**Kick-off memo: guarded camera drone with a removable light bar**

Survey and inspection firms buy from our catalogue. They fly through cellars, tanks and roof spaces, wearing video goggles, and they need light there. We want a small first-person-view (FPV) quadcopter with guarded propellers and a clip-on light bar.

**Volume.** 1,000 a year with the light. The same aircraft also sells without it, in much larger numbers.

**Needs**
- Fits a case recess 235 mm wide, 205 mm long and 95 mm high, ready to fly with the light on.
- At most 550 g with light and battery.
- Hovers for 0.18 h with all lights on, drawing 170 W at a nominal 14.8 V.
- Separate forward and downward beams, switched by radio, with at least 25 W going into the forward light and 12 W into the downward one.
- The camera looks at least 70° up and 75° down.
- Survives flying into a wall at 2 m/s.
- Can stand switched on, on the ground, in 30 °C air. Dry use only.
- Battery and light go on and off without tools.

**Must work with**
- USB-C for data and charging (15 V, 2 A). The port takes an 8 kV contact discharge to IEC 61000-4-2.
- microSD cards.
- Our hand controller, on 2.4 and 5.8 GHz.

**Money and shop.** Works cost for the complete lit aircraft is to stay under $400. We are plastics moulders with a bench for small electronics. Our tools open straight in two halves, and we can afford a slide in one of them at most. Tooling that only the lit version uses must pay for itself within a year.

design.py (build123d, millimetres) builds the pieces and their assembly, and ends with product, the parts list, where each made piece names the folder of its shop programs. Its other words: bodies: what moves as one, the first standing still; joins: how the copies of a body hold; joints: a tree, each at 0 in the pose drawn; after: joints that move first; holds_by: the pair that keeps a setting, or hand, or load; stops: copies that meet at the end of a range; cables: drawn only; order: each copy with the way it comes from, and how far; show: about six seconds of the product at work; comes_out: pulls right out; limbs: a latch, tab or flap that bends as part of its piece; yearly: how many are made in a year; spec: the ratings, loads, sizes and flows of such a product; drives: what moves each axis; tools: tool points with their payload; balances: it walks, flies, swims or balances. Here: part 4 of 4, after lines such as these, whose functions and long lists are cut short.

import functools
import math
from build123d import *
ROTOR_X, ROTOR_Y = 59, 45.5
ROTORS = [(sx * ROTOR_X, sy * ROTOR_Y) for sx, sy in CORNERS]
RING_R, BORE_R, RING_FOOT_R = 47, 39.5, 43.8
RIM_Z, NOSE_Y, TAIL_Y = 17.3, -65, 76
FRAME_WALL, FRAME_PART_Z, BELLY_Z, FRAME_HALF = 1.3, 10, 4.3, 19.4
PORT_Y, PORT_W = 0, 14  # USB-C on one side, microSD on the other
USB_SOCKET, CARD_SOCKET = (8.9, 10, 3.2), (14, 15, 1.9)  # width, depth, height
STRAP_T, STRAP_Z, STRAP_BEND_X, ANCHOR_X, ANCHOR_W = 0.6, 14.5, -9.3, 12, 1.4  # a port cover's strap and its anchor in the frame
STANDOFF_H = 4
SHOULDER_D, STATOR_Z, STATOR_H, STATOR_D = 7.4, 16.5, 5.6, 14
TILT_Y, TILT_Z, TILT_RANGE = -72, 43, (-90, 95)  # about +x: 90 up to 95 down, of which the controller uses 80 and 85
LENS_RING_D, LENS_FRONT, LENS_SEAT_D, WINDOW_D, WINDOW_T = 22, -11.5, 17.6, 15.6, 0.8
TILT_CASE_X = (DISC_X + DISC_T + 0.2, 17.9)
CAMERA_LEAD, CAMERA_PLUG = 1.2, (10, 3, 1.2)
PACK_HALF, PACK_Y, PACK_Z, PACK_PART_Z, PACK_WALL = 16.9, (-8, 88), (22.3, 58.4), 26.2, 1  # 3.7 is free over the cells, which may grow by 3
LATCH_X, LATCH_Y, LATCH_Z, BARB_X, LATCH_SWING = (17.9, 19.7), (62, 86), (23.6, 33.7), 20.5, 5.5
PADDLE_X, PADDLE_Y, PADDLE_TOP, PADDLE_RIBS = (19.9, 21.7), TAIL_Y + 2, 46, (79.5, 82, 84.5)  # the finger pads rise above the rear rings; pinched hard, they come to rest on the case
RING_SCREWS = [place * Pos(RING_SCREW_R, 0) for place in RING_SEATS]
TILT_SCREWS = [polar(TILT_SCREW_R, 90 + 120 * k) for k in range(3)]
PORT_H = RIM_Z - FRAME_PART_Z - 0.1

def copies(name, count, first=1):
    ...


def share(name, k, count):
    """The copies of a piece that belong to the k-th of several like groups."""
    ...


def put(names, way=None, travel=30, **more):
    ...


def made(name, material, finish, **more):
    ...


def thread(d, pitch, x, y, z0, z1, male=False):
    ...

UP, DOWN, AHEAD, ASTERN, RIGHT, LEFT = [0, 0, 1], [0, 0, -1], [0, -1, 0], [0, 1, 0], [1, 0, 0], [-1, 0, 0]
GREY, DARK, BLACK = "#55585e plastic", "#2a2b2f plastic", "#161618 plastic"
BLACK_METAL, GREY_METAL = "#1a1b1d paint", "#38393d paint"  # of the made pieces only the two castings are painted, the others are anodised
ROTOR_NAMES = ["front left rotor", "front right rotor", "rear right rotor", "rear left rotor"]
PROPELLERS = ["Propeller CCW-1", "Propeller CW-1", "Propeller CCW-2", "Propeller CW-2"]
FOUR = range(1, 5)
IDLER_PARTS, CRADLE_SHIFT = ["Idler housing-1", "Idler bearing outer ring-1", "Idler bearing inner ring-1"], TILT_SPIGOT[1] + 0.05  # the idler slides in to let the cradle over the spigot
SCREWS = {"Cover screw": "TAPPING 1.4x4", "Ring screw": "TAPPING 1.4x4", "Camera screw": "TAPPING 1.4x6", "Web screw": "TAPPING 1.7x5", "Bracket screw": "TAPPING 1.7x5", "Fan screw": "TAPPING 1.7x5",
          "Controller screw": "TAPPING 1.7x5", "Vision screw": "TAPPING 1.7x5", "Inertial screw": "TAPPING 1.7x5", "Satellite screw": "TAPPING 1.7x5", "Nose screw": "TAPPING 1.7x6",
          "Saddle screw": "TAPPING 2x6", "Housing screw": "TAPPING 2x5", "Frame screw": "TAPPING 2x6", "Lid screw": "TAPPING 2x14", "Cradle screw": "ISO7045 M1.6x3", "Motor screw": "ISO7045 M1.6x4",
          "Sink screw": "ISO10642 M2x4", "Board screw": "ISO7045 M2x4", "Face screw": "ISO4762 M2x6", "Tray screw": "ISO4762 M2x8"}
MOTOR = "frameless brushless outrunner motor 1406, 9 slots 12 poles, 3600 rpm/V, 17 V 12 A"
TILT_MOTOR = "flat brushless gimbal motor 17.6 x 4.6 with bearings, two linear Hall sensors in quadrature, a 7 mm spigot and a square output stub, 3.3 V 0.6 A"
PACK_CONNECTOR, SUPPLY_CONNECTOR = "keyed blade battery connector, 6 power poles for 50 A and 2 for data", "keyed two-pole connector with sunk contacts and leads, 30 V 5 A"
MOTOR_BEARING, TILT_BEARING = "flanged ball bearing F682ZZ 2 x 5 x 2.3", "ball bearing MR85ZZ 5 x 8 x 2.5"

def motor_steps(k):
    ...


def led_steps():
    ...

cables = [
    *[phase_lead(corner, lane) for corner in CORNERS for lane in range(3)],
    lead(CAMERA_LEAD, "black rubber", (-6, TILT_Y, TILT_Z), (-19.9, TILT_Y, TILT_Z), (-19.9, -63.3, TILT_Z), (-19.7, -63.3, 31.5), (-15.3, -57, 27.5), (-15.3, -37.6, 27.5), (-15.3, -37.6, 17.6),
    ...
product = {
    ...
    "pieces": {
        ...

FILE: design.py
        **made("Saddle", "PA12", BLACK), **made("Carrier", "PA12", BLACK), **made("Housing", "PA12", BLACK), **made("Housing lid", "PA12", BLACK), **made("Front box", "PA12", BLACK),
        **made("Saddle pad", "foam", "black rubber"), **made("LED heat sink", "aluminium 6063-T6", BLACK_METAL),
        "Stator": {"bought": MOTOR, "finish": "copper", "material": "steel", "grams": 5},
        "Magnet ring": {"bought": MOTOR, "finish": "#3a3c40 paint", "material": "steel", "grams": 4.4},
        "Motor bearing outer ring": {"bought": MOTOR_BEARING, "finish": "steel", "material": "steel", "grams": 0.18},
        "Motor bearing inner ring": {"bought": MOTOR_BEARING, "finish": "steel", "material": "steel", "grams": 0.06},
        "Shaft clip": {"bought": "DIN6799 1.5"},
        "Tilt stator": {"bought": TILT_MOTOR, "finish": GREY_METAL, "material": "aluminium", "grams": 3.2,
                        "threads": [thread(1.6, 0.35, x, y, TILT_CASE_X[1], TILT_CASE_X[0] + 0.4) for x, y in TILT_SCREWS]},
        "Tilt rotor": {"bought": TILT_MOTOR, "finish": GREY_METAL, "material": "aluminium", "grams": 1.8},
        "Idler bearing outer ring": {"bought": TILT_BEARING, "finish": "steel", "material": "steel", "grams": 0.3},
        "Idler bearing inner ring": {"bought": TILT_BEARING, "finish": "steel", "material": "steel", "grams": 0.12},
        "Cable sleeve": {"bought": "slit silicone tube 3.5 x 2.5, 6.5 long", "finish": "black rubber", "material": "silicone", "grams": 0.04},
        "Camera module": {"bought": "camera module 1/1.3 inch 12 MP with 155 degree lens and inertial sensor, 3.3 V 0.3 A, with a micro-coaxial lead and slim 20-pole plugs {} x {} x {}".format(*CAMERA_PLUG),
                          "finish": "black plastic", "material": "glass", "grams": 8},
        "Lens window": {"bought": "coated glass window 15.6 x 0.8", "finish": "#080a0a plastic", "material": "glass", "grams": 0.4},
        "Damper": {"bought": "silicone damper ball 6 x 5 for 3 mm holes", "finish": "#38393d rubber", "material": "silicone", "grams": 0.15},
        "Processor": {"bought": "video processor with stacked DRAM, BGA 14 x 14, 3 W", "finish": "black plastic", "material": "silicon", "grams": 0.5},
        "Radio module": {"bought": "shielded 2.4 and 5.8 GHz transceiver module 15 x 13, two chains with amplifiers, filters and crystal, SDIO, 3.3 V 0.8 A",
                         "finish": "nickel silver", "material": "FR4", "grams": 0.8},
        "Stop pin": {"bought": "ISO2338 1.5x4"},
        "USB socket": {"bought": "USB-C socket with long body {} x {} x {}, 16 poles, 20 V 3 A".format(*USB_SOCKET), "finish": "stainless steel", "material": "steel", "grams": 1},
        "Card socket": {"bought": "push-push microSD socket {} x {} x {}".format(*CARD_SOCKET), "finish": "stainless steel", "material": "steel", "grams": 0.7},
        "Thermal tape": {"bought": "double-sided thermal tape 19 x 19, 0.3 thick", "finish": "white plastic", "material": "acrylic gel", "grams": 0.15},
        "Gel pad": {"bought": "self-adhesive thermal pad 13 x 13, 0.75 thick", "finish": "#5db7e8 plastic", "material": "acrylic gel", "grams": 0.3},  # drawn squeezed
        "Camera gel pad": {"bought": "self-adhesive thermal pad 9 x 8, 0.75 thick", "finish": "#5db7e8 plastic", "material": "acrylic gel", "grams": 0.12},  # drawn squeezed
        "Fan": {"bought": "axial fan 20 x 20 x 10, 3.3 V 0.5 W, 0.9 l/s free and 60 Pa shut, with lead and plug", "finish": "black plastic", "material": "PBT-GF30", "grams": 4.7},
        "Propeller screw": {"bought": "thin-head socket screw M2x8 with locking patch", "finish": "blackened steel", "material": "steel", "grams": 0.25, "threads": [thread(2, 0.4, 0, 0, 0, -8, True)]},
        "Standoff": {"bought": "brass standoff M2 x 4, male and female", "finish": "brass", "material": "brass", "grams": 0.35,
                     "threads": [thread(2, 0.4, 0, 0, 0, -4, True), thread(2, 0.4, 0, 0, STANDOFF_H, 0.6)]},
        "Battery plug": {"bought": f"{PACK_CONNECTOR}, plug", "finish": "black plastic", "material": "PA6", "grams": 2.5},
        "Battery socket": {"bought": f"{PACK_CONNECTOR}, socket", "finish": "black plastic", "material": "PA6", "grams": 1.5},
        "Supply socket": {"bought": SUPPLY_CONNECTOR, "finish": "black plastic", "material": "PA6", "grams": 0.5},
        "Supply plug": {"bought": SUPPLY_CONNECTOR, "finish": "black plastic", "material": "PA6", "grams": 0.4},
        "Vision module": {"bought": "stereo fisheye module with infrared rangefinder, 3.3 V 0.2 A", "finish": "black plastic", "material": "PC", "grams": 4},
        "Inertial module": {"bought": "damped six-axis inertial module, 3.3 V 10 mA", "finish": "black plastic", "material": "PC", "grams": 3},
        "Patch antenna": {"bought": "ceramic GNSS patch antenna 18 x 18 x 4", "finish": "#d9a58a plastic", "material": "ceramic", "grams": 5.5},

        "Foil antenna": {"bought": "foil antenna 2.4 and 5.8 GHz with coaxial lead and U.FL plug", "finish": "copper", "material": "PET", "grams": 0.05},
        "Cell": {"bought": "lithium-ion pouch cell 7.6 x 31 x 70, 3.69 V 2150 mAh, 25 C", "finish": "aluminium", "material": "lithium-ion", "grams": 31},
        "Power button": {"bought": "push button module with four charge lamps, 3 V 4 mA", "finish": DARK, "material": "PC", "grams": 0.6},
        "COB LED": {"bought": "COB LED 10 W, 9 V 0.9 A, base 20 x 20", "finish": "#f2e426 plastic", "material": "aluminium", "grams": 2.6},
        "Thermistor": {"bought": "epoxy-coated NTC thermistor 10k, 1.3 x 3, with two leads", "finish": "black plastic", "material": "ceramic", "grams": 0.05},
        "Radio switch": {"bought": "two-channel 2.4 GHz receiver module, 5 V 40 mA", "finish": "green plastic", "material": "FR4", "grams": 1},
        "Box screw": {"bought": "TAPPING 1.4x8", "finish": "stainless steel"},
        **{name: {"bought": size, "finish": "blackened steel"} for name, size in SCREWS.items()},
    },
    "bodies": {
        "airframe": ["Lower frame-1"],
        **{ROTOR_NAMES[k - 1]: [f"Motor bell-{k}", f"Magnet ring-{k}", f"Motor shaft-{k}", f"Shaft clip-{k}", PROPELLERS[k - 1], *share("Propeller screw", k, 2),
                                *share("Motor bearing inner ring", k, 2)] for k in FOUR},
        "camera": ["Camera front-1", "Camera back-1", "Camera module-1", "Camera gel pad-1", "Lens ring-1", "Lens window-1", *copies("Camera screw", 4), "Tilt rotor-1", "Idler pivot-1", "Stop pin-1", "Cable sleeve-1",
                   "Idler bearing inner ring-1"],
        "battery": ["Battery tray-1", "Battery lid-1", *copies("Cell", 4), "Protection board-1", "Battery socket-1", "Power button-1", "Cell pad-1", "Thermistor-7"],
    },
    "joins": [
        *[[strip, "Camera cage-1", "glue"] for strip in copies("Bumper strip", 2)],
        *[join for k in FOUR for join in ([f"Stator-{k}", f"Motor base-{k}", "glue"], [f"Magnet ring-{k}", f"Motor bell-{k}", "glue"], [f"Motor shaft-{k}", f"Motor bell-{k}", "press"])],
        *[[ring, f"Motor base-{k}", "press"] for k in FOUR for ring in share("Motor bearing outer ring", k, 2)],
        *[[ring, f"Motor shaft-{k}", "glue"] for k in FOUR for ring in share("Motor bearing inner ring", k, 2)],  # retaining compound, cured under the preload
        ["Lens ring-1", "Camera front-1", "glue"], ["Lens window-1", "Lens ring-1", "glue"], ["Camera gel pad-1", "Camera module-1", "glue"],
        ["Idler bearing outer ring-1", "Idler housing-1", "press"], ["Cable sleeve-1", "Idler pivot-1", "press"],
        ["Stop pin-1", "Idler pivot-1", "press"],
        *[[damper, plate, "snap"] for damper in copies("Damper", 4) for plate in ("Cradle-1", "Camera bracket-1")],
        *[[part, "Main board-1", "solder"] for part in ("Processor-1", "Shield-1", "Radio module-1", "USB socket-1", "Card socket-1")], *[[gel, "Belly heat sink-1", "glue"] for gel in copies("Gel pad", 2)],
        ["Battery plug-1", "Motor controller-1", "solder"], ["Patch antenna-1", "Satellite board-1", "solder"],
        *[[antenna, "Guard-1", "glue"] for antenna in copies("Foil antenna", 4)],
        ["Cell-1", "Battery tray-1", "glue"], *[[f"Cell-{k + 1}", f"Cell-{k}", "glue"] for k in (1, 2, 3)], *[[cell, "Protection board-1", "solder"] for cell in copies("Cell", 4)],
        ["Battery socket-1", "Protection board-1", "solder"], ["Power button-1", "Battery lid-1", "glue"],
        ["Battery lid-1", "Battery tray-1", "weld"],  # ultrasonic
        *[[f"Thermistor-{k}", f"LED heat sink-{k}", "glue"] for k in range(1, 7)], ["Thermistor-7", "Cell-4", "glue"], ["Cell pad-1", "Cell-4", "glue"],
        ["Thermal tape-1", "Light driver-1", "glue"], ["LED heat sink-7", "Thermal tape-1", "glue"],
        *[[foam, "Saddle-1", "glue"] for foam in copies("Saddle pad", 2)], ["Radio switch-1", "Saddle-1", "glue"], ["Saddle-1", "Upper shell-1", "snap"],
    ],
    "joints": [
        *[{"name": name, "type": "hinge", "on": "airframe", "moves": name, "at": [x, y, STATOR_Z], "axis": UP} for name, (x, y) in zip(ROTOR_NAMES, ROTORS)],
        {"name": "camera tilt", "type": "hinge", "on": "airframe", "moves": "camera", "at": [0, TILT_Y, TILT_Z], "axis": RIGHT, "range": list(TILT_RANGE)},
        # The lid's two barbs catch 0.7 behind the guard's ribs; about 5.5 N on each finger pad frees them.
        {"name": "battery", "type": "slide", "on": "airframe", "moves": "battery", "at": [0, TAIL_Y, PACK_PART_Z], "axis": ASTERN, "range": [0, 90], "comes_out": True,
         "after": {"left latch": LATCH_SWING, "right latch": LATCH_SWING}, "holds_by": ["Battery lid-1", "Guard-1"]},
    ],
    "stops": [{"joint": "camera tilt", "at": end, "between": ["Stop pin-1", "Idler housing-1"]} for end in TILT_RANGE],
    "limbs": [
        *[{"name": f"{side} latch", "of": "Battery lid-1", "box": [[x0, LATCH_Y[0], LATCH_Z[0] - 1], [x1, LATCH_Y[1] + 1, PADDLE_TOP + 1]],
           "at": [sx * sum(LATCH_X) / 2, LATCH_Y[0], PACK_PART_Z], "axis": [0, 0, sx], "range": [0, LATCH_SWING]}
          for side, sx, x0, x1 in (("left", -1, -23, 0.3 - LATCH_X[0]), ("right", 1, LATCH_X[0] - 0.3, 23))],
        *[{"name": name, "of": cover, "box": [[STRAP_BEND_X, -PORT_H, -4], [PORT_W, PORT_H, 4]], "at": [sx * (FRAME_HALF + STRAP_T / 2), PORT_Y + sx * STRAP_BEND_X, STRAP_Z],
           "axis": DOWN, "range": [0, 100]} for name, cover, sx in zip(("card cover", "USB cover"), copies("Port cover", 2), (-1, 1))],
    ],
    "drives": [
        # 2.65 mN m an ampere: 4 A in hover at 18,000 rpm, 4.5 A for good; the shunt's limit of 11.5 A holds this propeller to 30,000 rpm
        *[{"joint": ROTOR_NAMES[k - 1], "by": [f"Stator-{k}", f"Magnet ring-{k}"], "rated": 0.012, "peak": 0.03, "speed": 180000, "brake": False} for k in FOUR],
        {"joint": "camera tilt", "by": ["Tilt stator-1", "Tilt rotor-1"], "rated": 0.004, "peak": 0.008, "speed": 100, "brake": False},
    ],
    "tools": [{"on": "Lens window-1", "at": [0, TILT_Y + LENS_FRONT, TILT_Z], "payload_kg": 0}],
    "cables": cables,
    "order": [
        put("Lower frame-1"), put("Belly heat sink-1", UP), put(copies("Sink screw", 4), DOWN), put(copies("Gel pad", 2), UP),
        {"group": "main board", "steps": [put("Main board-1"), put("Processor-1", DOWN), put("Shield-1", DOWN), put("Radio module-1", DOWN), put(["USB socket-1", "Card socket-1"], UP)]},
        put("@main board", UP), put(copies("Board screw", 2), UP), put(copies("Standoff", 2), UP), put(copies("Controller screw", 2, 3), UP),
        put("Vision module-1", UP), put(copies("Vision screw", 2), UP), put("Inertial module-1", UP), put(copies("Inertial screw", 3), UP),
        {"group": "controller", "steps": [put("Motor controller-1"), put("Battery plug-1", UP)]},
        put("@controller", UP),
        *[step for k in FOUR for step in motor_steps(k)],
        put(copies("Arm cover", 4), UP), put(copies("Cover screw", 4), DOWN),
        put(copies("Port cover", 2), UP), put("Guard-1", UP, 40), put(copies("Frame screw", 4), UP),
        put(copies("Board screw", 2, 3), UP), put(copies("Controller screw", 2), UP),  # once the guard has drawn the plug, and with it the board, into place
        put(copies("Foil antenna", 4), UP), put("Supply socket-1", UP),
        {"group": "idler", "steps": [put("Idler housing-1"), put(["Idler bearing outer ring-1", "Idler bearing inner ring-1"], RIGHT),
                                     {"group": "pivot", "steps": [put("Idler pivot-1"), put("Stop pin-1", LEFT),
                                                                  put("Cable sleeve-1", RIGHT, note="first lay the camera's lead in through the pivot's slot and slip the sleeve over it, slit away from the slot")]},
                                     put("@pivot", RIGHT, note="first pass the lead's board plug end first through bearing and housing, with the cores folded along it")]},
        {"group": "camera", "steps": [put("Camera front-1"), put("Lens ring-1", AHEAD), put("Lens window-1", AHEAD), put(["Tilt rotor-1", "Tilt stator-1"], ASTERN), put("@idler", ASTERN),
                                      put("Camera module-1", ASTERN, note="with the lead's inner plug mated"), put("Camera gel pad-1", ASTERN), put("Camera back-1", ASTERN), put(copies("Camera screw", 4), ASTERN),
                                      put("Cradle-1", path=[[CRADLE_SHIFT, 0, 0], [0, 30, 0]], aside={name: [CRADLE_SHIFT, 0, 0] for name in IDLER_PARTS},
                                          note="hold the lead out along the tilt axis: the slot in the idler's arm passes over it"),
                                      put(copies("Cradle screw", 3), RIGHT), put(copies("Cradle screw", 3, 4), LEFT), put(copies("Damper", 4), ASTERN),
                                      {"group": "bracket", "steps": [put("Camera bracket-1"), put("Fan-1", UP, 45), put(copies("Fan screw", 2), DOWN)]}, put("@bracket", ASTERN)]},
        put("@camera", UP, 45), put(copies("Bracket screw", 2), UP, 45),
        {"group": "shell", "steps": [put("Upper shell-1"), {"group": "receiver", "steps": [put("Satellite board-1"), put("Patch antenna-1", UP)]}, put("@receiver", DOWN, 40), put(copies("Satellite screw", 2), DOWN, 40)]},
        put("@shell", UP, 40), put(copies("Web screw", 4), DOWN), put(copies("Ring screw", len(RING_SCREWS)), DOWN),
        {"group": "nose", "steps": [put("Camera cage-1"), put(copies("Bumper strip", 2), AHEAD)]},
        put("@nose", AHEAD), put(copies("Nose screw", 2), AHEAD),
        put(PROPELLERS, UP), put(copies("Propeller screw", 8), UP),
        {"group": "light bar", "steps": [put("Carrier-1"), *led_steps(), put("Saddle-1", path=[[0, 0, -0.5], [0, 80, 0]]), put("Housing-1", UP), put(copies("Saddle screw", 2), DOWN, 40),
                                         put(copies("Housing screw", 2), DOWN, 40), put("Light driver-1", UP), put("Thermal tape-1", UP), put("LED heat sink-7", UP),
                                         put("Housing lid-1", UP), put(copies("Lid screw", 2), UP), put("Radio switch-1", UP), put("Front box-1", UP),
                                         put(copies("Box screw", 2), UP), put(copies("Saddle pad", 2), DOWN, 40)]},
        put("@light bar", UP, 40), put("Supply plug-1", UP, 15),
        {"group": "pack", "steps": [{"group": "protection", "steps": [put("Protection board-1"), put("Battery socket-1", AHEAD)]},
                                    {"group": "core", "steps": [put("Cell-1"), *[put(cell, UP) for cell in copies("Cell", 3, 2)], put("Cell pad-1", UP), put("Thermistor-7", AHEAD), put("@protection", AHEAD)]},
                                    put("Battery tray-1"), put("@core", UP, 40),
                                    {"group": "pack lid", "steps": [put("Battery lid-1"), put("Power button-1", DOWN)]}, put("@pack lid", UP)]},
        put("@pack", ASTERN, 100),
    ],
    "show": [
        {"light": True, "move": {name: 720 * hand for name, hand in zip(ROTOR_NAMES, (1, -1, 1, -1))}, "seconds": 1.5},
        {"move": {"camera tilt": 80, **{name: 2160 * hand for name, hand in zip(ROTOR_NAMES, (1, -1, 1, -1))}}, "seconds": 1.5, "steady": True},
        {"move": {"camera tilt": -70, **{name: 4320 * hand for name, hand in zip(ROTOR_NAMES, (1, -1, 1, -1))}}, "seconds": 2.2, "steady": True},
        {"move": {"camera tilt": 0, **{name: 5400 * hand for name, hand in zip(ROTOR_NAMES, (1, -1, 1, -1))}}, "seconds": 1.2, "steady": True},
    ],
    # 377 g for the aircraft; the bar's 85 g is an estimate. Power and time are for hovering with both beams lit.
    "spec": {"size": [2 * (ROTOR_X + RING_R), 2 * (ROTOR_Y + RING_R), 82], "grams": 377 + 85, "volts": 14.8, "watts": 170, "run_hours": 0.18},
}
